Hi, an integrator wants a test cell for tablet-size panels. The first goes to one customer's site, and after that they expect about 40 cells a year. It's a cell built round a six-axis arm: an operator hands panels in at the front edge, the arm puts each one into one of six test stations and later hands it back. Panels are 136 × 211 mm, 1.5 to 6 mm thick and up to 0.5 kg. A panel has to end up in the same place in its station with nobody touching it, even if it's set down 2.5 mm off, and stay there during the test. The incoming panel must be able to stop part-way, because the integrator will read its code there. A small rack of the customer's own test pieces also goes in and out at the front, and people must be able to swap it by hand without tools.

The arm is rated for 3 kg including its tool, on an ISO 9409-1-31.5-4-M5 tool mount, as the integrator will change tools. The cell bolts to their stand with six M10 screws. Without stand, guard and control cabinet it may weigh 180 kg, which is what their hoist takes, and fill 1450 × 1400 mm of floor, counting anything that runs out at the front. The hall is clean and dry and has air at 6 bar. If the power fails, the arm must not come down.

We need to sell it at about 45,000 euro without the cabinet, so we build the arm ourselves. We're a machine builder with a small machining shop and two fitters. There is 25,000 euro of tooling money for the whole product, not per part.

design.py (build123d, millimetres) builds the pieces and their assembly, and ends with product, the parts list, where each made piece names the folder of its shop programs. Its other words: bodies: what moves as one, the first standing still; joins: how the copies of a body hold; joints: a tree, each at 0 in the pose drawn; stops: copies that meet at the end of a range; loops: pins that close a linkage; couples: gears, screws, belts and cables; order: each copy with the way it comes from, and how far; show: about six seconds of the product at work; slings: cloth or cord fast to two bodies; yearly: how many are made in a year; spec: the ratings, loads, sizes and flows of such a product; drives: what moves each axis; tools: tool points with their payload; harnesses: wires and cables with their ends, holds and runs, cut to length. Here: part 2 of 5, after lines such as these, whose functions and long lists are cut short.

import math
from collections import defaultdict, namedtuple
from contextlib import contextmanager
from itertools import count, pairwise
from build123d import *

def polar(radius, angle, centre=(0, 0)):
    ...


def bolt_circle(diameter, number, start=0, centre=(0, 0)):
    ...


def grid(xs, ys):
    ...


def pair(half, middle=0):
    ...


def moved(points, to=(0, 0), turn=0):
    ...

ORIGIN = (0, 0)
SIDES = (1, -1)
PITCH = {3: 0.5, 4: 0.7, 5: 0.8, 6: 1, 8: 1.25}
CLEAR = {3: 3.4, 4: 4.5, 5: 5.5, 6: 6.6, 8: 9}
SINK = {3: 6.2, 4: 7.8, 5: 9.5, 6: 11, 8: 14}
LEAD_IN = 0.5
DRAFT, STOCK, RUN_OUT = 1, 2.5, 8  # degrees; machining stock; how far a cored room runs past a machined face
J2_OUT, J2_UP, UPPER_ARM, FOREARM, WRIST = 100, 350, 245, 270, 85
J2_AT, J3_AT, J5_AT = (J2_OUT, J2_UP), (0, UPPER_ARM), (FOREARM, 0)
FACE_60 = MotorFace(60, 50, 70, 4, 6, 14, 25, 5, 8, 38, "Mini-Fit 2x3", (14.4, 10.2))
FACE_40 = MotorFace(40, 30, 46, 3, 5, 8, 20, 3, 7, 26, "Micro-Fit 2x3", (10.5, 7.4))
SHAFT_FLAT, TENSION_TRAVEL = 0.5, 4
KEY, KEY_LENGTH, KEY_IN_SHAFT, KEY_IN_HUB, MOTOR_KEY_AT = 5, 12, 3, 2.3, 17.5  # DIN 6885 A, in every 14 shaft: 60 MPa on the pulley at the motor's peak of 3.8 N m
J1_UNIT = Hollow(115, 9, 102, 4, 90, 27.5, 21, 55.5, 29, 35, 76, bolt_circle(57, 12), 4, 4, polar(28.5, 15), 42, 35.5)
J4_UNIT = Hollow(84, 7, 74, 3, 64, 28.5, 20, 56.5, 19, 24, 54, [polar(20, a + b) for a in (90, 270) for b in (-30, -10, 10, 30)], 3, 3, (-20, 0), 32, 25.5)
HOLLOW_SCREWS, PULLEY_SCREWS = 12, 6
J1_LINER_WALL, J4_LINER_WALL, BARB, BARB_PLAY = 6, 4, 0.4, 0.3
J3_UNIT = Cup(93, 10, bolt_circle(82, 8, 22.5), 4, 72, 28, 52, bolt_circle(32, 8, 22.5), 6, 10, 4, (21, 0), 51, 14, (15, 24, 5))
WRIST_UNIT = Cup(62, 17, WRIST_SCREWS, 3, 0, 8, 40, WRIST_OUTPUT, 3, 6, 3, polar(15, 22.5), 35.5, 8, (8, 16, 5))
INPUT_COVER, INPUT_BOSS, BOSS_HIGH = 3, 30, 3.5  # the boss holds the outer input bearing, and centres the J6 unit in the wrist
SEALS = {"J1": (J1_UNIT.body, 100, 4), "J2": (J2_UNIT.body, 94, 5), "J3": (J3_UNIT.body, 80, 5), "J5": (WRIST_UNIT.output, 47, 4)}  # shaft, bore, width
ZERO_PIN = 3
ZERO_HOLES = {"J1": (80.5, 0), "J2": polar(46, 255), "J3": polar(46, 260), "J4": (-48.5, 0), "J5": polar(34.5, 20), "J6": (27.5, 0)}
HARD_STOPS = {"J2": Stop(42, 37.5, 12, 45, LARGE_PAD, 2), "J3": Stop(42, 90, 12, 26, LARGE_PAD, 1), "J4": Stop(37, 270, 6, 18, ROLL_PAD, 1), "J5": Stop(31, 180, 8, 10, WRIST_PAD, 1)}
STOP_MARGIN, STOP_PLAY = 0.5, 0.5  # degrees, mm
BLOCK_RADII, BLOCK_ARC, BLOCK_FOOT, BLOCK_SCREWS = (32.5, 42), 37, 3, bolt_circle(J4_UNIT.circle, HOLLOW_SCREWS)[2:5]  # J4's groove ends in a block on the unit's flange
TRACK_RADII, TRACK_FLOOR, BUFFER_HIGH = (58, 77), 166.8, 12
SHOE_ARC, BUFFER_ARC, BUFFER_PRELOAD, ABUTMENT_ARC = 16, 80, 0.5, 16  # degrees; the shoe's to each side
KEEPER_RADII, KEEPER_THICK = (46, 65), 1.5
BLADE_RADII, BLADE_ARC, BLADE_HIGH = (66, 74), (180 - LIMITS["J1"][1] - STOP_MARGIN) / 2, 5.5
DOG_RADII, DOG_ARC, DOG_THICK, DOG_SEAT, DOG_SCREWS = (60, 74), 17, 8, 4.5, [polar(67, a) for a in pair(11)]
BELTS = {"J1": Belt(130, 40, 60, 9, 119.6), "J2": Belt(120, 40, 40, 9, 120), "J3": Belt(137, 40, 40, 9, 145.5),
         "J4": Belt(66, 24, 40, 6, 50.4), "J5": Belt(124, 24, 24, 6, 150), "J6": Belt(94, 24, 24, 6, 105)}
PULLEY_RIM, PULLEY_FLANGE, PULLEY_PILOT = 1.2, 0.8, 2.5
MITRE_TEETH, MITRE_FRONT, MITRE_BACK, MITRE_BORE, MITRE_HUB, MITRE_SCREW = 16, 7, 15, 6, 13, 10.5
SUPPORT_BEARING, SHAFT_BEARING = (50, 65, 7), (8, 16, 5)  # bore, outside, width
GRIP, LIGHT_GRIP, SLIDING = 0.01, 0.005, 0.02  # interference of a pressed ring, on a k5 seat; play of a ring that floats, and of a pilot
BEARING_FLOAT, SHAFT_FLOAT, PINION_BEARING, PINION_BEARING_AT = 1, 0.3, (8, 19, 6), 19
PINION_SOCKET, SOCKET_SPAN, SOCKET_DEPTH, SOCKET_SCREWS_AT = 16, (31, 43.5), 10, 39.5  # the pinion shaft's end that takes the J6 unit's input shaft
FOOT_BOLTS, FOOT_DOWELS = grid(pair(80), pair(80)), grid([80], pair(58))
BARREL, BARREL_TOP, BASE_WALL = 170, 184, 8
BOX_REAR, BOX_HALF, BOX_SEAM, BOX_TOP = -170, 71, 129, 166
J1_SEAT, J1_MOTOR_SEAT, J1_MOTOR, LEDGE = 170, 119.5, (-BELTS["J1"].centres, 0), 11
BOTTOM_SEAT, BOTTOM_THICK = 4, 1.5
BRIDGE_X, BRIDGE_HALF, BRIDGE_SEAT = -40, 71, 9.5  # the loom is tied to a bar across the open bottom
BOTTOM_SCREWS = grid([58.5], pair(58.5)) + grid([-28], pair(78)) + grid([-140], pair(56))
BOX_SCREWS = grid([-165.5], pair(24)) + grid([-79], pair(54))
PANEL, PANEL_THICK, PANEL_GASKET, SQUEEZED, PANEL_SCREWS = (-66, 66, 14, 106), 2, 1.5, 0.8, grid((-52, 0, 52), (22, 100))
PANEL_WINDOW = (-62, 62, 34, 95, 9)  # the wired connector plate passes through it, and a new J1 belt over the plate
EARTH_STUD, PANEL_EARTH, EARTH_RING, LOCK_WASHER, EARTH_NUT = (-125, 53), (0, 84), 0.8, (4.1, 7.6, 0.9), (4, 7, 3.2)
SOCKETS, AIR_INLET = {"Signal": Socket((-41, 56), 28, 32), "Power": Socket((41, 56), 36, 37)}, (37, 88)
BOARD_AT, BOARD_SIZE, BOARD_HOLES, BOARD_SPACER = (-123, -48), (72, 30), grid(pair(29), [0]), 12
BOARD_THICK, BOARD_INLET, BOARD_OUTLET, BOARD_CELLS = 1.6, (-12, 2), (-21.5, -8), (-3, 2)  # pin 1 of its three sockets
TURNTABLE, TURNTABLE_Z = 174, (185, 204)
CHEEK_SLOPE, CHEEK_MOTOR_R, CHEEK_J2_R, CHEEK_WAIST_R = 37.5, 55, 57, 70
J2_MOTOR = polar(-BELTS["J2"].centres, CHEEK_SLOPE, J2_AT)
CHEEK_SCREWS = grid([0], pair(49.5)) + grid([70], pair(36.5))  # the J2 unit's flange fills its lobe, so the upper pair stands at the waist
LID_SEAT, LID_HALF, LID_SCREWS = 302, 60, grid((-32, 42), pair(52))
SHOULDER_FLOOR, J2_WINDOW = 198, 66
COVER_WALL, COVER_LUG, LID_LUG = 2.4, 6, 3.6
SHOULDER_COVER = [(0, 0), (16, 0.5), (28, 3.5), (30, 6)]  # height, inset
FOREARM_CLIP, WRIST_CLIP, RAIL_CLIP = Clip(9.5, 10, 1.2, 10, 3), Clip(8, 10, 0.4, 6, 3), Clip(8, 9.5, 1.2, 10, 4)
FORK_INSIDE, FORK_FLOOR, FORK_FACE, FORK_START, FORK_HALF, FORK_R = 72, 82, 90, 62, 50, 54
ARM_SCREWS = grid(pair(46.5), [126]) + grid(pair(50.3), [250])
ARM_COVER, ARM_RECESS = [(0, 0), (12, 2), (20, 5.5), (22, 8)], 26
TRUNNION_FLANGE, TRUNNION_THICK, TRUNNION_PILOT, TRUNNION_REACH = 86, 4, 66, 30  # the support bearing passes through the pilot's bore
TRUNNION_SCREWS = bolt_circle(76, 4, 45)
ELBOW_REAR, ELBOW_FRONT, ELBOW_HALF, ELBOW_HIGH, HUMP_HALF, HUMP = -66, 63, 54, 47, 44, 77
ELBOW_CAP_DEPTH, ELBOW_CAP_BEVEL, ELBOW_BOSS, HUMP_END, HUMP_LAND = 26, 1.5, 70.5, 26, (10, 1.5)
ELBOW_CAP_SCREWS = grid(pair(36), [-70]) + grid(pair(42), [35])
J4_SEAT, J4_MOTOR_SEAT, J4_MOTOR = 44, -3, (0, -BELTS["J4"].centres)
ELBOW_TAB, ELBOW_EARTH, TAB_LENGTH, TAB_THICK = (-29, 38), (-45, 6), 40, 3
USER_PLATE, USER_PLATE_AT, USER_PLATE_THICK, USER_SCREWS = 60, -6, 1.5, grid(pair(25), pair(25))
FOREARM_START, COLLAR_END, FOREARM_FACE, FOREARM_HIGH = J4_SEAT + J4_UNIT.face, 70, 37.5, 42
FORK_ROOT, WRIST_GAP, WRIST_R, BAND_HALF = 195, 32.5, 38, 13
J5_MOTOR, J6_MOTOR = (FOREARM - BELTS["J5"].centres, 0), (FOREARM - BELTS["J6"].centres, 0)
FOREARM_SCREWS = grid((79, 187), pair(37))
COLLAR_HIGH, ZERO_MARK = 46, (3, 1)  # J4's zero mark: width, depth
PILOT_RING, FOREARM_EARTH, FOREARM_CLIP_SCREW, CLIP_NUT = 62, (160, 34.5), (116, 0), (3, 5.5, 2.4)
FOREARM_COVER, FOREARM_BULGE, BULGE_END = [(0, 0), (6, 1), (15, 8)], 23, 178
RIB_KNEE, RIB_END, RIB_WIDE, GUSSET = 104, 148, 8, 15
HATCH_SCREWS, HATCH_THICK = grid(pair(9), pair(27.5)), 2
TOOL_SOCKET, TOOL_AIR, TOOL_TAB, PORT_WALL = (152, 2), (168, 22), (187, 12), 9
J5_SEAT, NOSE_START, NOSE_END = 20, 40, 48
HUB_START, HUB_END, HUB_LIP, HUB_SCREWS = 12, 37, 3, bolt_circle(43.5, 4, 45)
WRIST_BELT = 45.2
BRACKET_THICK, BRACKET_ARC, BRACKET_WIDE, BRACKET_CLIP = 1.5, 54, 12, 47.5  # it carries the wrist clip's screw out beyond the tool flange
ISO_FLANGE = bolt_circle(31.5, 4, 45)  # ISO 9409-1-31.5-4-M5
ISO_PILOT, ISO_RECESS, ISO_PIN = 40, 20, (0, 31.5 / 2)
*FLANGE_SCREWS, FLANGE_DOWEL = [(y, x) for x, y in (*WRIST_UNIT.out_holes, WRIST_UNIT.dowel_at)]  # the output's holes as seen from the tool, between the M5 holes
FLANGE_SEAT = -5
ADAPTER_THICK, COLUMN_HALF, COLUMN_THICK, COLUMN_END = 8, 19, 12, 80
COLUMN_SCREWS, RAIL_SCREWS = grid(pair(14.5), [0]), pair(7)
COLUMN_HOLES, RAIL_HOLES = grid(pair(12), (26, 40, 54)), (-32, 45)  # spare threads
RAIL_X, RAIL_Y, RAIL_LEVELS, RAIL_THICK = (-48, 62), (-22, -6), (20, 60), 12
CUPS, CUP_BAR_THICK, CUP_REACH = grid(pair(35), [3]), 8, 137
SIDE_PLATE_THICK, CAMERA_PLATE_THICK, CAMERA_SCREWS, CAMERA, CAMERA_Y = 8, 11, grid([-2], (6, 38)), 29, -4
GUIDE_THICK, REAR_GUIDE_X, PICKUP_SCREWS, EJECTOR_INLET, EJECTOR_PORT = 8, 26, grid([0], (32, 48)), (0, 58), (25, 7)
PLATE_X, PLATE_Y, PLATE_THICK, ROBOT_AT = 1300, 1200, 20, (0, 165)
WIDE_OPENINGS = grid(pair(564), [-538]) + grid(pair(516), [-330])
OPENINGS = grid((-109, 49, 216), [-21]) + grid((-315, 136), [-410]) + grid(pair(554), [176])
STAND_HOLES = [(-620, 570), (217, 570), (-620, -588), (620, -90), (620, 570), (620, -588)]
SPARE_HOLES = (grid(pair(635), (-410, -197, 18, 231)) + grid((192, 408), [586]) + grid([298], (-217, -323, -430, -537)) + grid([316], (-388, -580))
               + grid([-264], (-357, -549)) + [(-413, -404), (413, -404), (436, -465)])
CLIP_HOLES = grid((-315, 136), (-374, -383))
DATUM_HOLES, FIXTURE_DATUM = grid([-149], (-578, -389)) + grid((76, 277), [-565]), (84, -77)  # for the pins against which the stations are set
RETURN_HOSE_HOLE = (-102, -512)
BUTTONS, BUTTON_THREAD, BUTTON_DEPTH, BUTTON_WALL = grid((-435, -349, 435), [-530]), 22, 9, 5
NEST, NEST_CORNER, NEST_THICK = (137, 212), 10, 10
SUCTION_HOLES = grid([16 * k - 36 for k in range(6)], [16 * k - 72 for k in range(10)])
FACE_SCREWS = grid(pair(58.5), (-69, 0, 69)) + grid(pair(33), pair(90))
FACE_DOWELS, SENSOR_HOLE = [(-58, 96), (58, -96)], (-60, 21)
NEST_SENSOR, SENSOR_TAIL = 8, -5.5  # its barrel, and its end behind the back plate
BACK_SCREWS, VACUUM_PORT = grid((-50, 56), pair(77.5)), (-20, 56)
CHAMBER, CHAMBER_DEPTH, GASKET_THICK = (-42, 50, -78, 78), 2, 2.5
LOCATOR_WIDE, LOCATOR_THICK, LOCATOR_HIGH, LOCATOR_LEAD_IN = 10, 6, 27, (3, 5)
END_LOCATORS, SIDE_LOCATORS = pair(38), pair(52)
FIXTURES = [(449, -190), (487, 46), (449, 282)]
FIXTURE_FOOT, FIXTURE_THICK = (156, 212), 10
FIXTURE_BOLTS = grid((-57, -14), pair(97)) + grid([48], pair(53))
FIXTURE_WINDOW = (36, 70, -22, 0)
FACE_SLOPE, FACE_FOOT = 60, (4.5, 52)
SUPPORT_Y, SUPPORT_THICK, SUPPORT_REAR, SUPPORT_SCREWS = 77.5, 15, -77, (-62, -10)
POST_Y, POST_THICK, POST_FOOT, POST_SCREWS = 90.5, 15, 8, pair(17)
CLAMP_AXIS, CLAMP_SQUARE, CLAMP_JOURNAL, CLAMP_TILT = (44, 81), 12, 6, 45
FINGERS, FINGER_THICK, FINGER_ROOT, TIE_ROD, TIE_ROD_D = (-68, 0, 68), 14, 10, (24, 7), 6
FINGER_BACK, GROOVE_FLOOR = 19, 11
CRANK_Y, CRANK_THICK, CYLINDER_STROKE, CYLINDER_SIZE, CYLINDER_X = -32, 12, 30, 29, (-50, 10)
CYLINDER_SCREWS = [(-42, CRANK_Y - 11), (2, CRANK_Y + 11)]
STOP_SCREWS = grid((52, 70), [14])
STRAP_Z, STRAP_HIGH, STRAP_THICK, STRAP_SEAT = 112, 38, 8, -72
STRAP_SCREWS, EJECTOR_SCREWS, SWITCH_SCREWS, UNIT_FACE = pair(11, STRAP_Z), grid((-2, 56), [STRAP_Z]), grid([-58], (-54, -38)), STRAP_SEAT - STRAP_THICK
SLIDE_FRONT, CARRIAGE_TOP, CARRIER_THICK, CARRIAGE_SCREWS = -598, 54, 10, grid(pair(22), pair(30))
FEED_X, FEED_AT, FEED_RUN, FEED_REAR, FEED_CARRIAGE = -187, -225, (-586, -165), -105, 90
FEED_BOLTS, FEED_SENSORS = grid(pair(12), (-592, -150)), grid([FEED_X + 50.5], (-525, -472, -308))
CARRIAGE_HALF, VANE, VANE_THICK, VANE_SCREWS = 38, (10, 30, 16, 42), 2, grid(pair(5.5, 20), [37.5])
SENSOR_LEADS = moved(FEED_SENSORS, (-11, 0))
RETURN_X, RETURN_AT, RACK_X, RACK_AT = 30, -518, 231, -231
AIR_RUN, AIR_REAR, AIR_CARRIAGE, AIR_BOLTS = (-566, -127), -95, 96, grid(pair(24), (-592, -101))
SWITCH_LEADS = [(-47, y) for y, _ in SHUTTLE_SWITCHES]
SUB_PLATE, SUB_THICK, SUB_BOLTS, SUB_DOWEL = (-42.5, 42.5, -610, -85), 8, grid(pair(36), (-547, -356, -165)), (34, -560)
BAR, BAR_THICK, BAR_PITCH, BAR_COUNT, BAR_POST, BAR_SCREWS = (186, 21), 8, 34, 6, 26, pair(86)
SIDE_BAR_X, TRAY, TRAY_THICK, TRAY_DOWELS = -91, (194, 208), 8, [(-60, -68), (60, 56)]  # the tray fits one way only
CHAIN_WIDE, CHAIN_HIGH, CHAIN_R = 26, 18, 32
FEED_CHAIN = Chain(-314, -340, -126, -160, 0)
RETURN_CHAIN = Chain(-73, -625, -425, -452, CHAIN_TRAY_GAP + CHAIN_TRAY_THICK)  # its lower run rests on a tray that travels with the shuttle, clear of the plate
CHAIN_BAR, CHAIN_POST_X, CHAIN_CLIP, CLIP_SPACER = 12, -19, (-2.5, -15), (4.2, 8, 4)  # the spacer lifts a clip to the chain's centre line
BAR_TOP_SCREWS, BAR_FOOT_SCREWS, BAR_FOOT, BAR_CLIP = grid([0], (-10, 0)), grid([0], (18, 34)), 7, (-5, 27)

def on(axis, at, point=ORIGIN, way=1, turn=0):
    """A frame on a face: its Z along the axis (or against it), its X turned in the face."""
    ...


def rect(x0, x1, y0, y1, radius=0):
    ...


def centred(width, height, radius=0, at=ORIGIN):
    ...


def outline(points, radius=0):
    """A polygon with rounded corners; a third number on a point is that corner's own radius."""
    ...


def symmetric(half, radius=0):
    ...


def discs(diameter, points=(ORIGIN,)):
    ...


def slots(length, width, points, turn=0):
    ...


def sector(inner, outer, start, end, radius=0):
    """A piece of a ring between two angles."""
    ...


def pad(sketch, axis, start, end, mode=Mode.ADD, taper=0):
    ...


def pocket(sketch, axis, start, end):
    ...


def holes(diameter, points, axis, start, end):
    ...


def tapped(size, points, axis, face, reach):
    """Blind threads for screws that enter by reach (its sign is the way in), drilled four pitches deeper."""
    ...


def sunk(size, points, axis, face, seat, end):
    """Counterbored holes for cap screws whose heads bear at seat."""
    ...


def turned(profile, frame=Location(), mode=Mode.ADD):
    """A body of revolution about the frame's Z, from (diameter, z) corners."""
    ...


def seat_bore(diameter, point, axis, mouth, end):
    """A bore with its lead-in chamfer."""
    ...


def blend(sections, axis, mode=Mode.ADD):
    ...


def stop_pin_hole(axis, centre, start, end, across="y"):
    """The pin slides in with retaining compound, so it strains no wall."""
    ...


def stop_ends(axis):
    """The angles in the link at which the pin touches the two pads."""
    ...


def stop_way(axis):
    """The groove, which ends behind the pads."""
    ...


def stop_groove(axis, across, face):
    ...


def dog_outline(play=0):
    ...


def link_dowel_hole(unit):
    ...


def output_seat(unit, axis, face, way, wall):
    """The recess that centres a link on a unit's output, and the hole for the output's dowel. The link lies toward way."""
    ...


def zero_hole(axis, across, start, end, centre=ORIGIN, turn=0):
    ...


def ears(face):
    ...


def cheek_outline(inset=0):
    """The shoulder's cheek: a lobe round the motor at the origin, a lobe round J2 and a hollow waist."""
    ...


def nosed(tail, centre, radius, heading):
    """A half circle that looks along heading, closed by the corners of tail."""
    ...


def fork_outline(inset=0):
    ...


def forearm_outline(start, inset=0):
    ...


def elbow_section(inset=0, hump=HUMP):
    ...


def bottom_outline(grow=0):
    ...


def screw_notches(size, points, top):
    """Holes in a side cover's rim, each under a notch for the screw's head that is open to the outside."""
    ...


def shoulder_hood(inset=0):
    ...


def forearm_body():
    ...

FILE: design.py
def fork_gap(root):
    return outline([(root, -WRIST_GAP, 9.5), (FOREARM + 50, -WRIST_GAP), (FOREARM + 50, WRIST_GAP), (root, WRIST_GAP, 9.5)])


def forearm_room():
    floor, wall, side_out = COLLAR_END + 2, FORK_ROOT - 8, FOREARM_FACE + RUN_OUT
    with BuildPart() as core:
        pad(fork_gap(FORK_ROOT + STOCK), "z", *pair(FOREARM_HIGH + RUN_OUT))
        for side in SIDES:  # bosses round J5
            holes(2 * WRIST_R, [J5_AT], "y", side * (BAND_HALF - 1.5), side * WRIST_GAP)
        pad(outline([(floor, -32), (158, -34), (176, -24), (wall, -24), (wall, 24), (178, FOREARM_HIGH - PORT_WALL), (floor, FOREARM_HIGH - PORT_WALL)], 4), "y", *pair(FOREARM_FACE - 8))
        pad(outline([(80, -21.5), (146, -21.5), (146, -28), (176, -28), (184, -20), (184, 20), (176, 29), (146, 29), (146, 21.5), (106, 21.5), (106, 30), (80, 30)], 2.5), "y", 0, side_out)
        pad(outline([(78, -28), (142, -28), (142, -21.5), (wall, -21.5), (wall, 21.5), (142, 21.5), (142, 28), (78, 28)], 2.5), "y", 0, -side_out)
        pad(centred(36, 47, 7), "x", wall - 5, FORK_ROOT + 5)  # lets the driver reach the J4 screws
    return core.part


def j4_screw_bay():
    return rect(COLLAR_END, COLLAR_END + 22, -31, 31, 7.5)


def zero_mark():
    return rect(FOREARM_START - 3, COLLAR_END + 3, *pair(ZERO_MARK[0] / 2))


def make_forearm():
    unit, (_, outside, wide), boss = J4_UNIT, SUPPORT_BEARING, BAND_HALF + 0.5
    with BuildPart() as forearm:
        add(forearm_body())
        add(forearm_room(), mode=Mode.SUBTRACT)
        pocket(fork_gap(FORK_ROOT) & rect(0, FORK_ROOT + 30, *pair(WRIST_GAP)), "z", *pair(FOREARM_HIGH))
        pocket(centred(2 * WRIST_R + 2, 2 * boss, at=J5_AT), "z", *pair(FOREARM_HIGH))
        pocket(j4_screw_bay(), "y", -FOREARM_FACE, boss)
        for side, motor in ((1, J5_MOTOR), (-1, J6_MOTOR)):
            holes(3, moved(ears(FACE_40), motor), "y", side * FOREARM_FACE, side * (FOREARM_FACE - 8))
            tapped(3, FOREARM_SCREWS, "y", side * FOREARM_FACE, -side * 6)
        tapped(4, [FOREARM_EARTH], "y", FOREARM_FACE, -6.5)
        output_seat(unit, "x", FOREARM_START, 1, COLLAR_END - FOREARM_START)
        stop_pin_hole("J4", ORIGIN, FOREARM_START, FOREARM_START + 13, "x")
        zero_hole("J4", "x", FOREARM_START, COLLAR_END)
        pocket(zero_mark(), "z", -COLLAR_HIGH, ZERO_MARK[1] - COLLAR_HIGH)
        holes(unit.shaft + 2, [ORIGIN], "x", FOREARM_START, FOREARM_START + 2)
        holes(unit.bore - 2, [ORIGIN], "x", FOREARM_START, COLLAR_END)
        holes(CLEAR[unit.out_screw], unit.out_holes, "x", FOREARM_START, COLLAR_END)
        tapped(3, HATCH_SCREWS, "x", FORK_ROOT, -6)
        tapped(4, [TOOL_TAB], "z", FOREARM_HIGH, -5)
        for size, port in ((8.2, TOOL_SOCKET), (5, TOOL_AIR), (CLEAR[FOREARM_CLIP.screw], FOREARM_CLIP_SCREW)):
            holes(size, [port], "z", FOREARM_HIGH, FOREARM_HIGH - PORT_WALL)
        seat_bore(WRIST_UNIT.flange + 0.02, J5_AT, "y", FOREARM_FACE, J5_SEAT)
        seat_bore(SEALS["J5"][1], J5_AT, "y", J5_SEAT, boss)
        holes(WRIST_UNIT.screw, moved(WRIST_UNIT.holes, J5_AT), "y", J5_SEAT, boss)
        stop_pin_hole("J5", J5_AT, FOREARM_FACE, boss)  # the unit's flange covers half of the pin's end
        zero_hole("J5", "y", FOREARM_FACE, boss, J5_AT)
        seat_bore(outside + SLIDING, J5_AT, "y", -FOREARM_FACE, HUB_LIP + wide + BEARING_FLOAT - HUB_END)
        holes(outside - 4, [J5_AT], "y", -FOREARM_FACE, -boss)
    return forearm.part


def make_wrist_housing():
    unit = WRIST_UNIT
    output, recess = J5_SEAT - unit.face, NOSE_END - BOSS_HIGH - 0.5
    with BuildPart() as wrist:
        with BuildSketch() as band:
            Circle(WRIST_R - 0.5)
            add(rect(0, NOSE_START, *pair(unit.flange / 2)))
            fillet(band.vertices().filter_by_position(Axis.X, 20, 30), 8)
        pad(band.sketch, "y", *pair(BAND_HALF))
        pad(discs(unit.flange), "x", NOSE_START, NOSE_END)
        holes(unit.output + 0.04, [ORIGIN], "y", BAND_HALF, output)
        holes(SUPPORT_BEARING[0] + SLIDING / 2, [ORIGIN], "y", -BAND_HALF, -HUB_START)
        holes(37, [ORIGIN], "y", -BAND_HALF, output - 4)  # room for the mitre gears
        holes(CLEAR[unit.out_screw], unit.out_holes, "y", output - 4, output)
        tapped(3, HUB_SCREWS, "y", -HUB_START, 5)
        holes(link_dowel_hole(unit), [(unit.dowel_at[0], -unit.dowel_at[1])], "y", output - 4, output)
        seat_bore(INPUT_BOSS + SLIDING, ORIGIN, "x", NOSE_END, recess)
        seat_bore(PINION_BEARING[1] + SLIDING, ORIGIN, "x", recess, 3)
        holes(ZERO_PIN - 0.02, moved([ZERO_HOLES["J6"]], turn=90), "x", NOSE_END, NOSE_END - 5)
        holes(unit.screw, moved(unit.holes, turn=90), "x", NOSE_END, NOSE_START)
        holes(6, [ORIGIN], "x", -WRIST_R, 0)  # grease port
        stop_groove("J5", "y", BAND_HALF)
        zero_hole("J5", "y", BAND_HALF, BAND_HALF - 4)
    return wrist.part


# The arm's turned pieces and its stops
def make_trunnion():
    bore, wide = SUPPORT_BEARING[0] + GRIP, SUPPORT_BEARING[2]
    pilot, neck, end = TRUNNION_PILOT - 0.03, SUPPORT_BEARING[0] + 4, -TRUNNION_REACH - wide
    with BuildPart() as trunnion:
        turned([(48, TRUNNION_THICK), (TRUNNION_FLANGE - 1, TRUNNION_THICK), (TRUNNION_FLANGE, TRUNNION_THICK - LEAD_IN), (TRUNNION_FLANGE, 0), (pilot, 0), (pilot, -7),
                (neck, -13), (neck, -TRUNNION_REACH), (bore, -TRUNNION_REACH), (bore, end + LEAD_IN), (bore - 1, end), (45, end), (42, end + 1.5), (42, 1)])
        holes(CLEAR[4], TRUNNION_SCREWS, "z", 0, TRUNNION_THICK)
    return trunnion.part


def make_wrist_hub():
    """The bearing behind the gear is pressed in and locates the cross shaft; the one behind the pulley floats"""
    journal, (_, outside, wide), lip = SUPPORT_BEARING[0] + GRIP, SHAFT_BEARING, HUB_END - HUB_LIP
    pilot, ring, rim = SUPPORT_BEARING[0] - SLIDING, lip - SUPPORT_BEARING[2], SUPPORT_BEARING[0] + 4
    tight, loose, floor = outside - LIGHT_GRIP, outside + SLIDING / 2, HUB_END - wide - SHAFT_FLOAT
    with BuildPart() as hub:
        turned([(21, HUB_START), (pilot - 0.6, HUB_START), (pilot, HUB_START + 0.3), (pilot, ring - 1), (journal, ring), (journal, lip), (rim, lip), (rim, HUB_END), (loose + 1, HUB_END),
                (loose, HUB_END - LEAD_IN), (loose, floor), (outside - 2, floor), (outside - 2, MITRE_BACK + wide), (tight, MITRE_BACK + wide), (tight, MITRE_BACK), (21, MITRE_BACK - 2.5)])
        holes(CLEAR[3], HUB_SCREWS, "z", HUB_START, HUB_END)
    return hub.part


def shaft_flat(diameter, start, end):
    pocket(rect(diameter / 2 - SHAFT_FLAT, diameter, *pair(diameter)), "z", start, end)


def keyway(diameter, middle):
    pocket(slots(KEY_LENGTH, KEY, [(0, middle)], 90), "x", diameter / 2 - KEY_IN_SHAFT, diameter / 2)


def gear_shaft(profile):
    """A shaft that starts with the seat of a mitre gear, and goes on through (diameter, z) corners."""
    turned([(0, MITRE_FRONT), (MITRE_BORE - 0.6, MITRE_FRONT), (MITRE_BORE - SLIDING, MITRE_FRONT + 0.3), (MITRE_BORE - SLIDING, MITRE_BACK), *profile])
    shaft_flat(MITRE_BORE, MITRE_FRONT, MITRE_BACK - 2)


def make_cross_shaft():
    (bore, _, wide), (pulley, end) = SHAFT_BEARING, pair(BELTS["J6"].width / 2 + PULLEY_RIM, WRIST_BELT)
    loose, tight = bore - SLIDING, bore + LIGHT_GRIP
    with BuildPart() as shaft:
        gear_shaft([(bore - 0.6, MITRE_BACK), (loose, MITRE_BACK + 0.3), (loose, MITRE_BACK + wide), (bore + 2, MITRE_BACK + wide), (bore + 2, HUB_END - wide), (tight, HUB_END - wide),
                    (tight, HUB_END), (loose, HUB_END + 1), (loose, end - 0.3), (bore - 0.6, end), (0, end)])
        shaft_flat(bore, pulley + 1, end)
    return shaft.part


def make_pinion_shaft():
    (bore, _, wide), (start, end), socket = PINION_BEARING, SOCKET_SPAN, WRIST_UNIT.shaft + SLIDING / 2
    loose, tight, collar = bore - SLIDING, bore + LIGHT_GRIP, PINION_BEARING_AT + wide
    with BuildPart() as shaft:
        gear_shaft([(bore - 0.6, MITRE_BACK), (loose, MITRE_BACK + 0.3), (loose, PINION_BEARING_AT - 1), (tight, PINION_BEARING_AT), (tight, collar), (bore + 2, collar), (bore + 2, start),
                    (PINION_SOCKET - 1, start), (PINION_SOCKET, start + LEAD_IN), (PINION_SOCKET, end), (socket + 0.6, end), (socket, end - 0.3), (socket, end - SOCKET_DEPTH), (0, end - SOCKET_DEPTH)])
        for axis in "xy":
            holes(3, [(0, SOCKET_SCREWS_AT)], axis, 0, PINION_SOCKET)
    return shaft.part


def make_stop_dog():  # 250 MPa in its blade and the shoe's at the buffer's 2.9 kN
    with BuildPart() as dog:
        pad(dog_outline(), "z", 0, DOG_THICK)
        pad(sector(*BLADE_RADII, *pair(BLADE_ARC)), "z", 0, -BLADE_HIGH)
        sunk(4, DOG_SCREWS, "z", 0, DOG_SEAT, DOG_THICK)
    return dog.part


def make_stop_shoe():
    with BuildPart() as shoe:
        pad(sector(TRACK_RADII[0] + 0.2, TRACK_RADII[1] - 0.2, *pair(SHOE_ARC), 1), "z", 0, BUFFER_HIGH)
        pad(sector(*BLADE_RADII, *pair(BLADE_ARC)), "z", BUFFER_HIGH, TURNTABLE_Z[0] - STOP_PLAY - TRACK_FLOOR)
    return shoe.part


def make_waist_buffer():  # it has room to swell beside and above it
    with BuildPart() as buffer:
        pad(sector(TRACK_RADII[0] + 1, TRACK_RADII[1] - 1, *pair((BUFFER_ARC + BUFFER_PRELOAD) / 2), 2.6), "z", 0, BUFFER_HIGH)
    return buffer.part


def make_keeper_ring():
    with BuildPart() as ring:
        pad(discs(2 * KEEPER_RADII[1]), "z", 0, KEEPER_THICK)
        holes(2 * KEEPER_RADII[0], [ORIGIN], "z", 0, KEEPER_THICK)
        holes(CLEAR[J1_UNIT.screw], bolt_circle(J1_UNIT.circle, HOLLOW_SCREWS), "z", 0, KEEPER_THICK)
    return ring.part


def make_stop_block():
    middle, top = HARD_STOPS["J4"].angle - 180, ELBOW_FRONT - J4_SEAT - J4_UNIT.thick
    with BuildPart() as block:
        pad(sector(*BLOCK_RADII, *pair(BLOCK_ARC, middle), 2), "z", 0, BLOCK_FOOT)
        pad(sector(*BLOCK_RADII, *pair(16.5, middle)), "z", BLOCK_FOOT, top)
        stop_groove("J4", "z", top)
        sunk(3, BLOCK_SCREWS, "z", top, BLOCK_FOOT, 0)
    return block.part


def make_stop_pad(axis):
    """Its hollow face takes the pin, and its back lies in the groove's end. It has room to swell on both sides and on top"""
    stop, touch = HARD_STOPS[axis], stop_ends(axis)[1]
    with BuildPart() as cushion:
        pad(sector(*pair(stop.pad.wide / 2, stop.radius), 0, math.degrees((stop.pad.long + stop.pin / 2 + 1) / stop.radius)), "z", 0, stop.pad.high)
        pad(Rot(0, 0, -touch) * stop_way(axis), "z", 0, stop.pad.high, Mode.INTERSECT)
        holes(stop.pin, [(stop.radius, 0)], "z", 0, stop.pad.high)
    return cushion.part


def bracket_screws():
    """The three screws of the J6 unit that hold the wrist bracket, whose X points to the belt side."""
    return [(y, x) for x, y in WRIST_UNIT.holes if y > 0]


def make_wrist_bracket():
    with BuildPart() as bracket:
        pad(sector(WRIST_UNIT.output / 2 + 3, WRIST_UNIT.flange / 2 + 0.5, *pair(BRACKET_ARC), 2), "z", 0, BRACKET_THICK)
        pad(rect(WRIST_UNIT.flange / 2 - 6, BRACKET_CLIP + 5, *pair(BRACKET_WIDE / 2), 4), "z", 0, BRACKET_THICK)
        holes(CLEAR[WRIST_UNIT.screw], bracket_screws(), "z", 0, BRACKET_THICK)
        holes(WRIST_CLIP.screw, [(BRACKET_CLIP, 0)], "z", 0, BRACKET_THICK)
    return bracket.part


def make_tool_flange():
    back = NOSE_END + WRIST_UNIT.thick + WRIST_UNIT.face - WRIST
    rim, pilot = WRIST_UNIT.flange, WRIST_UNIT.output + 0.04
    with BuildPart() as flange:  # its face is ISO 9409-1-31.5-4-M5
        turned([(0, back), (pilot, back), (pilot, back - 3.5), (pilot + 1, back - 4), (rim - 1, back - 4), (rim, back - 3.5), (rim, -5.5), (rim - 1, -5), (ISO_PILOT, -5),
                (ISO_PILOT, -LEAD_IN), (ISO_PILOT - 1, 0), (ISO_RECESS + 1, 0), (ISO_RECESS, -LEAD_IN), (ISO_RECESS, -6), (0, -6)])
        holes(5, ISO_FLANGE, "z", 0, back)
        holes(5.02, [ISO_PIN], "z", 0, back)
        sunk(WRIST_UNIT.out_screw, FLANGE_SCREWS, "z", 0, FLANGE_SEAT, back)
        holes(link_dowel_hole(WRIST_UNIT), [FLANGE_DOWEL], "z", 0, back)
        zero_hole("J6", "z", 0, back - 4, turn=180)
    return flange.part


def liner(unit, length, wall):
    """It keeps the loom off the unit's fast shaft. A barb snaps out behind the casting's wall."""
    outside = unit.bore - 2 + 0.1
    with BuildPart() as tube:
        turned([(outside + 1, 2), (outside + 6, 2), (outside + 6, 0), (outside, 0), (outside, -wall - BARB_PLAY), (outside + BARB, -wall - BARB_PLAY), (outside + BARB, -wall - 1),
                (outside - 0.2, -wall - 3), (outside - 0.2, LEAD_IN - length), (outside - 1, -length), (unit.bore - 5, -length), (unit.bore - 5, 0)])
    return tube.part


def make_waist_liner():
    return liner(J1_UNIT, 78, J1_LINER_WALL)


def make_forearm_liner():
    return liner(J4_UNIT, 74, J4_LINER_WALL)

# The arm's covers
def side_cover(shape, steps, size, screws, wall=COVER_WALL):
    """A shallow shell lofted through steps of (height, inset), its screws in notches round the rim."""
    top = steps[-1][0]
    with BuildPart() as cover:
        blend([(z, shape(inset)) for z, inset in steps], "z")
        with BuildPart(mode=Mode.SUBTRACT):
            blend([(min(z, top - wall), shape(inset + wall)) for z, inset in steps[:3]], "z")
            holes(SINK[size] + 4, screws, "z", 0, top)
        screw_notches(size, screws, top)
    return cover.part


def make_shoulder_cover():
    return side_cover(cheek_outline, SHOULDER_COVER, 4, CHEEK_SCREWS)


def make_arm_cover():
    top = ARM_COVER[-1][0]
    bevel = [(UPPER_ARM + 26, top), (UPPER_ARM + FORK_R, top - 9), (UPPER_ARM + FORK_R, top)]

    def shape(inset):
        return Rot(0, 0, -90) * fork_outline(inset)

    with BuildPart() as cover:
        add(side_cover(shape, ARM_COVER, 3, moved(ARM_SCREWS, turn=-90)))
        with BuildPart():
            blend([(z, shape(inset + 1)) for z, inset in ARM_COVER[:3]], "z")
            pad(outline([(x, z - 3) for x, z in bevel[:2]] + [bevel[2], bevel[0]]), "y", *pair(FORK_R), Mode.INTERSECT)
        pocket(outline(bevel), "y", *pair(FORK_R))
        holes(J3_UNIT.flange + 1.5, [(UPPER_ARM, 0)], "z", 0, 2.6)
        for x, y in moved(ARM_SCREWS[:2], turn=-90):  # a long recess round each lower screw, and the wall behind it
            with BuildPart():
                blend([(z, shape(inset + 1)) for z, inset in ARM_COVER[:3]], "z")
                pad(centred(ARM_RECESS + 4, SINK[3] + 4, 2, (x, y)), "z", COVER_LUG - COVER_WALL, top, Mode.INTERSECT)
            pocket(centred(ARM_RECESS, SINK[3] + 8, 1, (x, y + math.copysign(4, y))), "z", COVER_LUG, top)
            holes(CLEAR[3], [(x, y)], "z", 0, COVER_LUG)
    return cover.part


def make_forearm_cover():
    start, wall, top = COLLAR_END + 0.5, 2, FOREARM_COVER[-1][0]

    def shell(less):
        blend([(min(z, top - less), forearm_outline(start + less, inset + less)) for z, inset in FOREARM_COVER], "z")
        blend([(5, rect(start + 0.5 + less, BULGE_END + 22 - less, *pair(FOREARM_HIGH - 2 - less), 3)),
               (FOREARM_BULGE - less, rect(start + 3 + less, BULGE_END - less, *pair(33 - less), 3))], "z")

    with BuildPart() as cover:
        shell(0)
        rib = [(start, FOREARM_HIGH + 4), (RIB_KNEE, FOREARM_HIGH + 4), (RIB_END, FOREARM_HIGH + 1.5)]
        pad(outline(rib + [(x, -y) for x, y in rib[::-1]]), "z", 0, RIB_WIDE)
        pad(outline([(start, RIB_WIDE), (RIB_END, RIB_WIDE), (RIB_KNEE, GUSSET), (start, GUSSET)]), "y", *pair(FOREARM_HIGH - 2))  # gussets beside the ribs
        with BuildPart(mode=Mode.SUBTRACT):
            shell(wall)
            holes(SINK[3] + 4, FOREARM_SCREWS, "z", 0, FOREARM_BULGE)
        screw_notches(3, FOREARM_SCREWS, FOREARM_BULGE)
    return cover.part


def make_box_cover():
    def section(less):
        return symmetric([(BOX_HALF - less, BOX_SEAM), (BOX_HALF - less, BOX_SEAM + 4), (BOX_HALF - 8 - less, BOX_TOP - 3 - less), (BOX_HALF - 12 - less, BOX_TOP - less)])

    with BuildPart() as cover:
        pad(section(0), "x", BOX_REAR, -52)
        with BuildPart(mode=Mode.SUBTRACT):
            pad(section(COVER_WALL), "x", BOX_REAR + COVER_WALL, 0)
            for x, y in BOX_SCREWS:  # posts
                pocket(slots(24, 11, [(x - 6.5, y)]) if x < J1_MOTOR[0] else slots(30, 11, [(x, y + math.copysign(9.5, y))], 90), "z", BOX_SEAM, BOX_TOP)
        holes(BARREL + 1.6, [ORIGIN], "z", BOX_SEAM, BOX_TOP)
        pocket(outline([(-51, BOX_SEAM), (-51, BOX_TOP), (-63.5, BOX_TOP)]), "y", *pair(BOX_HALF))
        sunk(3, BOX_SCREWS, "z", BOX_TOP, BOX_SEAM + COVER_LUG, BOX_SEAM)
    return cover.part


def make_shoulder_lid():
    with BuildPart() as lid:
        add(shoulder_hood())
        pad(rect(-42, 90, *pair(LID_HALF - 0.6)), "z", LID_SEAT, J2_UP, Mode.INTERSECT)
        with BuildPart(mode=Mode.SUBTRACT):
            add(shoulder_hood(COVER_WALL))
            pad(rect(-27, 90, *pair(LID_HALF - 3)), "z", LID_SEAT, J2_UP, Mode.INTERSECT)
            for x, y in LID_SCREWS:
                pocket(centred(28, 28, 6, (x + math.copysign(8, x), y + math.copysign(8, y))), "z", LID_SEAT, J2_UP)
        pocket(centred(J2_WINDOW - 2, J2_WINDOW - 2, 7, J2_MOTOR), "y", 40, LID_HALF)
        holes(CLEAR[4], LID_SCREWS, "z", LID_SEAT, J2_UP)
        pocket(slots(SINK[4] + 16, SINK[4], [(x + math.copysign(8, x), y) for x, y in LID_SCREWS]), "z", LID_SEAT + LID_LUG, J2_UP)
    return lid.part


def make_elbow_cap():
    rear, wall = ELBOW_REAR - ELBOW_CAP_DEPTH, COVER_WALL
    corners = [(y + math.copysign(8, y), z + math.copysign(8, z)) for y, z in ELBOW_CAP_SCREWS]
    with BuildPart() as cap:
        blend([(ELBOW_REAR, elbow_section()), (ELBOW_REAR - 10, elbow_section(0.5, HUMP - 3)), (rear + ELBOW_CAP_BEVEL, elbow_section(2.8, HUMP - 21)),
               (rear, elbow_section(2.8 + ELBOW_CAP_BEVEL, HUMP - 23))], "x")
        with BuildPart(mode=Mode.SUBTRACT):
            blend([(ELBOW_REAR, elbow_section(wall)), (ELBOW_REAR - 9, elbow_section(0.5 + wall, HUMP - 3)), (rear + wall, elbow_section(3 + wall, HUMP - 21))], "x")
            for corner in corners:
                pocket(centred(28, 28, 5.9, corner), "x", ELBOW_REAR, rear)
        holes(CLEAR[4], ELBOW_CAP_SCREWS, "x", ELBOW_REAR, rear)
        for corner in corners:
            pocket(centred(24, 24, 3.9, corner), "x", ELBOW_REAR - COVER_LUG, rear)
    return cap.part


# The arm's sheet pieces
def make_user_plate():
    with BuildPart() as plate:
        pad(centred(USER_PLATE, USER_PLATE, 4), "z", 0, USER_PLATE_THICK)
        holes(CLEAR[3], USER_SCREWS, "z", 0, USER_PLATE_THICK)
    return plate.part


def make_forearm_hatch():
    with BuildPart() as hatch:
        pad(centred(43, 63, 4), "z", 0, HATCH_THICK)
        holes(CLEAR[3], HATCH_SCREWS, "z", 0, HATCH_THICK)
    return hatch.part


def make_bottom_plate():
    with BuildPart() as plate:
        pad(bottom_outline(), "z", 0, BOTTOM_THICK)
        holes(CLEAR[3], BOTTOM_SCREWS, "z", 0, BOTTOM_THICK)
    return plate.part


def make_loom_bridge():
    with BuildPart() as bridge:
        pad(slots(2 * BRIDGE_HALF + 10, 10, [ORIGIN], 90), "z", 0, TAB_THICK)
        pad(centred(16, 28, 3), "z", 0, TAB_THICK)
        holes(CLEAR[4], grid([0], pair(BRIDGE_HALF)), "z", 0, TAB_THICK)
        pocket(slots(8, 3, grid([0], pair(6))), "z", 0, TAB_THICK)
    return bridge.part


def rear_panel(thick):
    pad(rect(*PANEL, 4), "z", 0, thick)
    holes(CLEAR[4], PANEL_SCREWS, "z", 0, thick)


def make_connector_plate():
    with BuildPart() as plate:
        rear_panel(PANEL_THICK)
        for socket in SOCKETS.values():
            holes(socket.thread + 0.3, [socket.at], "z", 0, PANEL_THICK)
        holes(8.3, [AIR_INLET], "z", 0, PANEL_THICK)
        holes(CLEAR[4], [PANEL_EARTH], "z", 0, PANEL_THICK)
    return plate.part


def make_connector_gasket():  # squeezed by a fifth
    with BuildPart() as gasket:
        rear_panel(PANEL_GASKET)
        pocket(rect(*PANEL_WINDOW), "z", 0, PANEL_GASKET)
    return gasket.part


def motor_plate(face, belt_slope=0):
    """Its slots lie along the belt, which is pulled to its tension with a spring balance."""
    with BuildPart() as plate:
        with BuildSketch() as blank:
            add(centred(face.size, face.size + 2, face.size / 10))
            add(centred(2 * face.ear_along + 15, 2 * face.ear_across + 3 * face.screw + 3 * bool(belt_slope), 3))
        pad(blank.sketch, "z", 0, face.plate)
        holes(face.pilot + 0.3, [ORIGIN], "z", 0, face.plate)
        holes(face.screw, bolt_circle(face.circle, 4, 45), "z", 0, face.plate)
        pocket(slots(CLEAR[face.screw] + TENSION_TRAVEL, CLEAR[face.screw], ears(face), belt_slope), "z", 0, face.plate)
    return plate.part


def make_large_motor_plate():
    return motor_plate(FACE_60)


def make_shoulder_motor_plate():
    return motor_plate(FACE_60, -CHEEK_SLOPE)


def make_small_motor_plate():
    return motor_plate(FACE_40)


def make_tie_tab():
    with BuildPart() as tab:
        pad(rect(-5, TAB_LENGTH + 4, -5, 5, 2), "z", 0, TAB_THICK)
        holes(CLEAR[4], [ORIGIN], "z", 0, TAB_THICK)
        pocket(slots(6, 3, grid([TAB_LENGTH - 2], pair(5))), "z", 0, TAB_THICK)
    return tab.part


def make_battery_board():
    with BuildPart() as board:
        pad(centred(*BOARD_SIZE), "z", 0, BOARD_THICK)
        holes(3.2, BOARD_HOLES, "z", 0, BOARD_THICK)
    return board.part


# Gripper
def make_tool_adapter():
    pilot = ISO_RECESS - 0.03
    with BuildPart() as adapter:  # mates with ISO 9409-1-31.5-4-M5
        turned([(0, -2.5), (pilot - 1, -2.5), (pilot, -2), (pilot, 0), (46, 0), (46, ADAPTER_THICK - LEAD_IN), (45, ADAPTER_THICK), (0, ADAPTER_THICK)])
        holes(CLEAR[5], ISO_FLANGE, "z", 0, ADAPTER_THICK)
        holes(4.98, [ISO_PIN], "z", 0, ADAPTER_THICK)
        sunk(4, COLUMN_SCREWS, "z", 0, 4.5, ADAPTER_THICK)
    return adapter.part


def make_tool_column():
    half = COLUMN_THICK / 2
    with BuildPart() as column:
        pad(rect(*pair(COLUMN_HALF), ADAPTER_THICK, COLUMN_END), "y", -half, half)
        holes(4, grid(RAIL_SCREWS, RAIL_LEVELS), "y", -half, half)
        holes(3, PICKUP_SCREWS + COLUMN_HOLES, "y", -half, half)
        tapped(4, COLUMN_SCREWS, "z", ADAPTER_THICK, 6.5)
        tapped(4, COLUMN_SCREWS, "z", COLUMN_END, -8)
    return column.part


def make_tool_rail():
    middle = (sum(RAIL_Y) / 2, 0)
    with BuildPart() as rail:
        pad(rect(*RAIL_X, *RAIL_Y), "z", *pair(RAIL_THICK / 2))
        sunk(4, grid(RAIL_SCREWS, [0]), "y", RAIL_Y[0], RAIL_Y[0] + 4.5, RAIL_Y[1])
        holes(4, grid((REAR_GUIDE_X, *RAIL_HOLES), [0]), "y", *RAIL_Y)
        tapped(4, [middle], "x", RAIL_X[0], 9)
        tapped(4, [middle], "x", RAIL_X[1], -9)
    return rail.part


def make_cup_bar():
    with BuildPart() as bar:
        pad(rect(-44, 44, -6, 12, 3), "z", 0, CUP_BAR_THICK)
        holes(CLEAR[4], COLUMN_SCREWS, "z", 0, CUP_BAR_THICK)
        holes(8.4, CUPS, "z", 0, CUP_BAR_THICK)
    return bar.part


def make_edge_guide():
    with BuildPart() as guide:
        pad(outline([(-8, -14), (50, -14), (62, -5), (62, 5), (50, 14), (-8, 14)], 2), "z", 0, GUIDE_THICK)
        pocket(slots(36, 8, [(32, 0)]), "z", 0, GUIDE_THICK)
        holes(CLEAR[4], [ORIGIN], "z", 0, GUIDE_THICK)
    return guide.part


def make_side_plate():
    with BuildPart() as plate:
        pad(outline([(-26, -2), (2, -2), (16, 12), (16, 78), (-26, 78)], 3), "z", 0, SIDE_PLATE_THICK)
        sunk(4, grid([sum(RAIL_Y) / 2], RAIL_LEVELS), "z", SIDE_PLATE_THICK, 3.5, 0)
        pocket(slots(9, CLEAR[3], CAMERA_SCREWS, 90), "z", 0, SIDE_PLATE_THICK)
        tapped(3, [(6, SIDE_PLATE_THICK / 2)], "y", 78, -6)
    return plate.part


def make_camera_plate():
    with BuildPart() as plate:
        pad(outline([(-26, -2), (2, -2), (16, 12), (16, 48), (-26, 48)], 3), "z", 0, CAMERA_PLATE_THICK)
        holes(CLEAR[3], CAMERA_SCREWS, "z", 0, CAMERA_PLATE_THICK)
    return plate.part


# Cell plate
def fixture_places():
    return [((-x, y), 0) for x, y in FIXTURES] + [((x, y), 180) for x, y in FIXTURES]


def chain_anchor(chain):
    """The screw in the cell plate that holds a chain's fixed end, or the post under it."""
    return (chain.x, chain.lower + 12) if chain is FEED_CHAIN else (chain.x + CHAIN_POST_X - 14, chain.upper - 8)


def make_cell_plate():
    top = PLATE_THICK
    with BuildPart() as plate:
        pad(centred(PLATE_X, PLATE_Y, 8), "z", 0, top)
        holes(50, WIDE_OPENINGS, "z", 0, top)
        holes(40, OPENINGS, "z", 0, top)
        holes(22, [RETURN_HOSE_HOLE], "z", 0, top)
        holes(BUTTON_THREAD + 0.2, BUTTONS, "z", 0, top)
        holes(36, BUTTONS, "z", 0, top - BUTTON_WALL)  # room for the nut and its box spanner
        for at, turn in fixture_places():
            pocket(Pos(*at) * Rot(0, 0, turn) * rect(*FIXTURE_WINDOW, 5.5), "z", 0, top)
        holes(19, STAND_HOLES, "z", top, top - 11)
        holes(11, STAND_HOLES, "z", 0, top)
        holes(8, moved(FOOT_BOLTS, ROBOT_AT), "z", 0, top)
        holes(5.98, moved(FOOT_DOWELS, ROBOT_AT, -90), "z", 0, top)
        holes(6, SPARE_HOLES, "z", 0, top)
        holes(5 + SLIDING, DATUM_HOLES + [p for at, turn in fixture_places() for p in moved([FIXTURE_DATUM], at, turn)], "z", 0, top)
        stations = [p for at, turn in fixture_places() for p in moved(FIXTURE_BOLTS, at, turn)]
        holes(5, stations + moved(FEED_BOLTS, (FEED_X, 0)) + moved(SUB_BOLTS, (RETURN_X, 0)) + moved(SUB_BOLTS, (RACK_X, 0)), "z", 0, top)
        holes(4, CLIP_HOLES + [chain_anchor(FEED_CHAIN), chain_anchor(RETURN_CHAIN)] + FEED_SENSORS, "z", 0, top)
        holes(7, SENSOR_LEADS + [lead for x in (RETURN_X, RACK_X) for lead in moved(SWITCH_LEADS, (x, 0))], "z", 0, top)
    return plate.part


# Vacuum plates of fixtures and nests
def make_face_plate():
    with BuildPart() as plate:
        pad(centred(*NEST, NEST_CORNER), "z", 0, NEST_THICK)
        holes(2.5, SUCTION_HOLES, "z", 0, NEST_THICK)
        sunk(4, FACE_SCREWS, "z", NEST_THICK, 5, 0)
        holes(NEST_SENSOR + 0.1, [SENSOR_HOLE], "z", 0, NEST_THICK)
        holes(4.5, FACE_DOWELS, "z", 0, NEST_THICK)
    return plate.part


def make_back_plate():
    with BuildPart() as plate:
        pad(centred(*NEST, NEST_CORNER), "z", 0, NEST_THICK)
        pocket(rect(*CHAMBER, 7), "z", NEST_THICK, NEST_THICK - CHAMBER_DEPTH)
        holes(4, FACE_SCREWS, "z", 0, NEST_THICK)
        holes(5, [VACUUM_PORT], "z", 0, NEST_THICK)
        holes(NEST_SENSOR + 0.1, [SENSOR_HOLE], "z", 0, NEST_THICK)
        holes(3, [(SENSOR_HOLE[1], NEST_THICK / 2)], "x", -NEST[0] / 2, SENSOR_HOLE[0])
        sunk(4, BACK_SCREWS, "z", NEST_THICK, 5, 0)
        for side in SIDES:
            tapped(3, grid(END_LOCATORS, [NEST_THICK / 2]), "y", side * NEST[1] / 2, -side * 6)
            tapped(3, grid(SIDE_LOCATORS, [NEST_THICK / 2]), "x", side * NEST[0] / 2, -side * 6)
    return plate.part


def make_vacuum_gasket():  # squeezed by a fifth
    x0, x1, y0, y1 = CHAMBER
    with BuildPart() as gasket:
        pad(rect(x0 + 0.3, x1 - 0.3, y0 + 0.3, y1 - 0.3, 7), "z", 0, GASKET_THICK)
        pocket(rect(x0 + 4, x1 - 4, y0 + 4, y1 - 4, 3), "z", 0, GASKET_THICK)
    return gasket.part


def make_edge_locator():
    """Its slope leads in a panel that is laid up to 3 aside."""
    low, (wide, high) = -NEST_THICK / 2, LOCATOR_LEAD_IN
    top = low + LOCATOR_HIGH
    with BuildPart() as locator:
        pad(outline([(low, 0), (top - high, 0), (top, wide), (top, LOCATOR_THICK), (low, LOCATOR_THICK)]), "x", *pair(LOCATOR_WIDE / 2))
        holes(CLEAR[3], [ORIGIN], "z", 0, LOCATOR_THICK)
    return locator.part


# Fixtures. The fingers close from 16 to 1.1 over the face, for panels of 1.5 to 6; with the regulator at 1.3 bar each presses with 15 N.
FACE_MIDDLE = polar(NEST[0] / 2, 180 - FACE_SLOPE, FACE_FOOT)
ON_SLOPE = Pos(FACE_MIDDLE[0], 0, FACE_MIDDLE[1]) * Rot(0, FACE_SLOPE, 0)
ON_CLAMP = Pos(CLAMP_AXIS[0], 0, CLAMP_AXIS[1]) * Rot(0, CLAMP_TILT, 0)
ROD_Z = FIXTURE_THICK + CYLINDER_SIZE / 2
CRANK_PIN = (CLAMP_AXIS[0] - CYLINDER_STROKE / 2, ROD_Z)
CRANK_SWING = math.degrees(math.atan2(CYLINDER_STROKE / 2, CLAMP_AXIS[1] - ROD_Z))
CRANK_TURN = 90 + CRANK_SWING - CLAMP_TILT


def make_fixture_foot():
    top = FIXTURE_THICK
    with BuildPart() as foot:
        pad(centred(*FIXTURE_FOOT, 7), "z", 0, top)
        pocket(rect(*FIXTURE_WINDOW, 5.5), "z", 0, top)
        sunk(5, FIXTURE_BOLTS, "z", top, 4, 0)
        sunk(5, grid(SUPPORT_SCREWS, pair(SUPPORT_Y)), "z", 0, 6, top)
        holes(4, moved(grid(POST_SCREWS, pair(POST_Y)), (CLAMP_AXIS[0], 0)), "z", 0, top)
        sunk(4, STOP_SCREWS, "z", 0, 5, top)
        holes(3, CYLINDER_SCREWS + SWITCH_SCREWS + grid([-65], (20, 44)), "z", 0, top)
    return foot.part


def make_fixture_support():
    crest, ledge = polar(NEST[0] - 6, 180 - FACE_SLOPE, FACE_FOOT), STRAP_Z - STRAP_HIGH / 2 - 4
    with BuildPart() as support:
        pad(outline([(SUPPORT_REAR, FIXTURE_THICK), (FACE_FOOT[0], FIXTURE_THICK), FACE_FOOT, crest, (STRAP_SEAT, crest[1]), (STRAP_SEAT, ledge, 3.5), (SUPPORT_REAR, ledge)]), "y", *pair(SUPPORT_THICK / 2))
        pocket(slots(46, 21, [(-47, 66)], 90), "y", *pair(SUPPORT_THICK / 2))
        tapped(5, grid(SUPPORT_SCREWS, [0]), "z", FIXTURE_THICK, 8)
        tapped(4, grid([0], STRAP_SCREWS), "x", STRAP_SEAT, 8.5)
        with Locations(ON_SLOPE):
            with Locations(*{(x, 0) for x, _ in BACK_SCREWS}):
                Hole(2, 7 + 4 * PITCH[4])
    return support.part


def make_clamp_post():
    rise = CLAMP_AXIS[1] - FIXTURE_THICK
    with BuildPart() as post:
        pad(symmetric([(27, 0, 0), (27, POST_FOOT, 1), (7.5, POST_FOOT, 3.5), (7.5, rise + 7.5, 6)]), "y", *pair(POST_THICK / 2))
        holes(CLAMP_JOURNAL + 1.98, [(0, rise)], "y", *pair(POST_THICK / 2))
        holes(CLEAR[4], grid(POST_SCREWS, [0]), "z", 0, POST_FOOT)
    return post.part


def make_clamp_shaft():
    shoulder, end, journal = POST_Y - POST_THICK / 2 - 0.3, POST_Y + POST_THICK / 2, CLAMP_JOURNAL - 0.04
    with BuildPart() as shaft:
        pad(centred(CLAMP_SQUARE, CLAMP_SQUARE), "y", -shoulder, shoulder)
        for side in SIDES:
            turned([(0, shoulder), (journal, shoulder), (journal, end - LEAD_IN), (journal - 1, end), (0, end)], on("y", 0, way=side))
        holes(4, grid([0], FINGERS), "z", *pair(CLAMP_SQUARE / 2))
    return shaft.part


def finger_grooves():
    """They leave three ribs on the tip's back."""
    return slots(28, FINGER_THICK / 5, grid([-30], pair(FINGER_THICK / 5)))


def make_clamp_finger():
    seat = CLAMP_SQUARE / 2
    with BuildPart() as finger:
        pad(outline([(31, 1, 3), (31, 12, 3), (22, FINGER_BACK, 8), (-24, FINGER_BACK, 12), (-35, 11, 8), (-37, -3, 2), (-30, -5, 2), (-27, seat, 4), (14, seat, 3.5), (17, 1, 2)]), "y", *pair(FINGER_THICK / 2))
        pocket(finger_grooves(), "z", FINGER_BACK, GROOVE_FLOOR)
        holes(TIE_ROD_D + 0.03, [TIE_ROD], "y", *pair(FINGER_THICK / 2))
        sunk(4, [ORIGIN], "z", FINGER_BACK, seat + FINGER_ROOT - 2, seat)
    return finger.part


def make_tie_rod():
    end = FINGERS[-1] + FINGER_THICK / 2
    with BuildPart() as rod:
        pad(discs(TIE_ROD_D), "y", -end, end)
    return rod.part


def make_clamp_crank():
    """Its X points from the shaft to the cylinder's pin, which runs in the fork."""
    with BuildPart() as crank:
        pad(nosed([(40, -7.5, 20), (64, -7.5, 2), (64, 7.5, 2), (40, 7.5, 20)], ORIGIN, 14, 180), "z", *pair(CRANK_THICK / 2))
        pocket(Rot(0, 0, CRANK_TURN) * centred(CLAMP_SQUARE + 0.05, CLAMP_SQUARE + 0.05), "z", *pair(CRANK_THICK / 2))
        pocket(slots(26, 5.2, [(66, 0)]), "z", *pair(CRANK_THICK / 2))
        turned([(0, 0), (4, 0), (4, 15), (0, 15)], Rot(0, 0, CRANK_TURN + 90) * on("x", 0), Mode.SUBTRACT)
    return crank.part


def make_clamp_stop():
    """It stands 0.3 under the tie rod of the open clamp, and takes a knock on the fingers; the cylinder's own end sets the stroke."""
    rod = moved([TIE_ROD], CLAMP_AXIS, -CLAMP_TILT)[0]
    top = rod[1] - TIE_ROD_D / 2 - 0.3
    with BuildPart() as stop:
        pad(outline([(46, FIXTURE_THICK, 0), (77, FIXTURE_THICK, 0), (77, 30, 2), (rod[0] + 5, 44, 4), (rod[0] + 5, top, 1), (rod[0] - 6, top, 1), (rod[0] - 6, 30, 3.5), (46, 30, 2)]),
            "y", *pair(6, STOP_SCREWS[0][1]))
        tapped(4, STOP_SCREWS, "z", FIXTURE_THICK, 7)
    return stop.part


def make_rear_strap():  # behind the vacuum unit
    with BuildPart() as strap:
        pad(rect(-10, SUPPORT_Y + SUPPORT_THICK / 2, *pair(STRAP_HIGH / 2, STRAP_Z), 2), "z", 0, STRAP_THICK)
        sunk(4, grid([SUPPORT_Y], STRAP_SCREWS), "z", 0, 4.5, STRAP_THICK)
        holes(3, EJECTOR_SCREWS, "z", 0, STRAP_THICK)
    return strap.part


# Shuttles
def make_sub_plate():
    with BuildPart() as plate:
        pad(rect(*SUB_PLATE, 2), "z", 0, SUB_THICK)
        sunk(5, SUB_BOLTS, "z", SUB_THICK, 2.5, 0)
        holes(5, AIR_BOLTS, "z", 0, SUB_THICK)
        holes(4 + SLIDING, [SUB_DOWEL], "z", 0, SUB_THICK)
    return plate.part


def carrier(shape, points, size=4):
    with BuildPart() as plate:
        pad(shape, "z", 0, CARRIER_THICK)
        sunk(5, CARRIAGE_SCREWS, "z", CARRIER_THICK, 4, 0)
        holes(size, points, "z", 0, CARRIER_THICK)
        pocket(slots(50, 14, moved([VACUUM_PORT], (-18, 0))), "z", 0, CARRIER_THICK)  # for the vacuum hose
        holes(NEST_SENSOR + 3, [SENSOR_HOLE], "z", 0, CARRIER_THICK)
    return plate.part


def chain_lug(chain, x, y):
    return chain.x - x, chain.upper - 8 - y


def chain_seat(chain):
    """The level on which its upper end lies."""
    return chain.floor + 2 * CHAIN_R


def carrier_outline(left, lug, front=7):
    x, y = lug
    right, end = NEST[0] / 2, NEST[1] / 2
    return outline([(right, -end, NEST_CORNER), (right, end, NEST_CORNER), (left, end, NEST_CORNER), (left, y + 7, 6.5), (x - 10, y + 7), (x - 10, y - front), (left, y - front, 3.5), (left, -end, NEST_CORNER)], 2)


def make_feed_carrier():
    lug = chain_lug(FEED_CHAIN, FEED_X, FEED_AT)
    return carrier(carrier_outline(-109, lug, 22), BACK_SCREWS + grid([SIDE_BAR_X], BAR_SCREWS) + moved([ORIGIN, CHAIN_CLIP], lug))


def make_sensor_vane():
    """It hangs on the feed carriage and runs through the three slot sensors."""
    with BuildPart() as vane:
        pad(rect(*VANE, 2), "z", 0, VANE_THICK)
        holes(CLEAR[3], VANE_SCREWS, "z", 0, VANE_THICK)
    return vane.part


def chain_bar_at():
    """Where the bar that tows the return chain hangs under its carrier."""
    return RETURN_CHAIN.x + (CHAIN_WIDE + CHAIN_BAR) / 2 + 2 - RETURN_X, RETURN_CHAIN.lower + 32 - RETURN_AT


def make_return_carrier():
    x, y = chain_bar_at()
    with BuildPart() as plate:
        add(carrier(carrier_outline(-NEST[0] / 2, (x + 4, y), 17), BACK_SCREWS))
        holes(CLEAR[4], moved(BAR_TOP_SCREWS, (x, y)), "z", 0, CARRIER_THICK)
    return plate.part


def make_chain_bar():
    low, front, toe = RETURN_CHAIN.floor, BAR_TOP_SCREWS[0][1] - 7, BAR_FOOT_SCREWS[1][1] + 7
    with BuildPart() as bar:
        pad(outline([(front, low), (toe, low), (toe, low + BAR_FOOT, 2), (7, low + BAR_FOOT, 5.5), (7, CARRIAGE_TOP), (front, CARRIAGE_TOP)]), "x", *pair(CHAIN_BAR / 2))
        tapped(4, BAR_TOP_SCREWS, "z", CARRIAGE_TOP, -6)
        holes(CLEAR[4], BAR_FOOT_SCREWS, "z", low, low + BAR_FOOT)
        holes(4, [BAR_CLIP], "x", *pair(CHAIN_BAR / 2))
    return bar.part
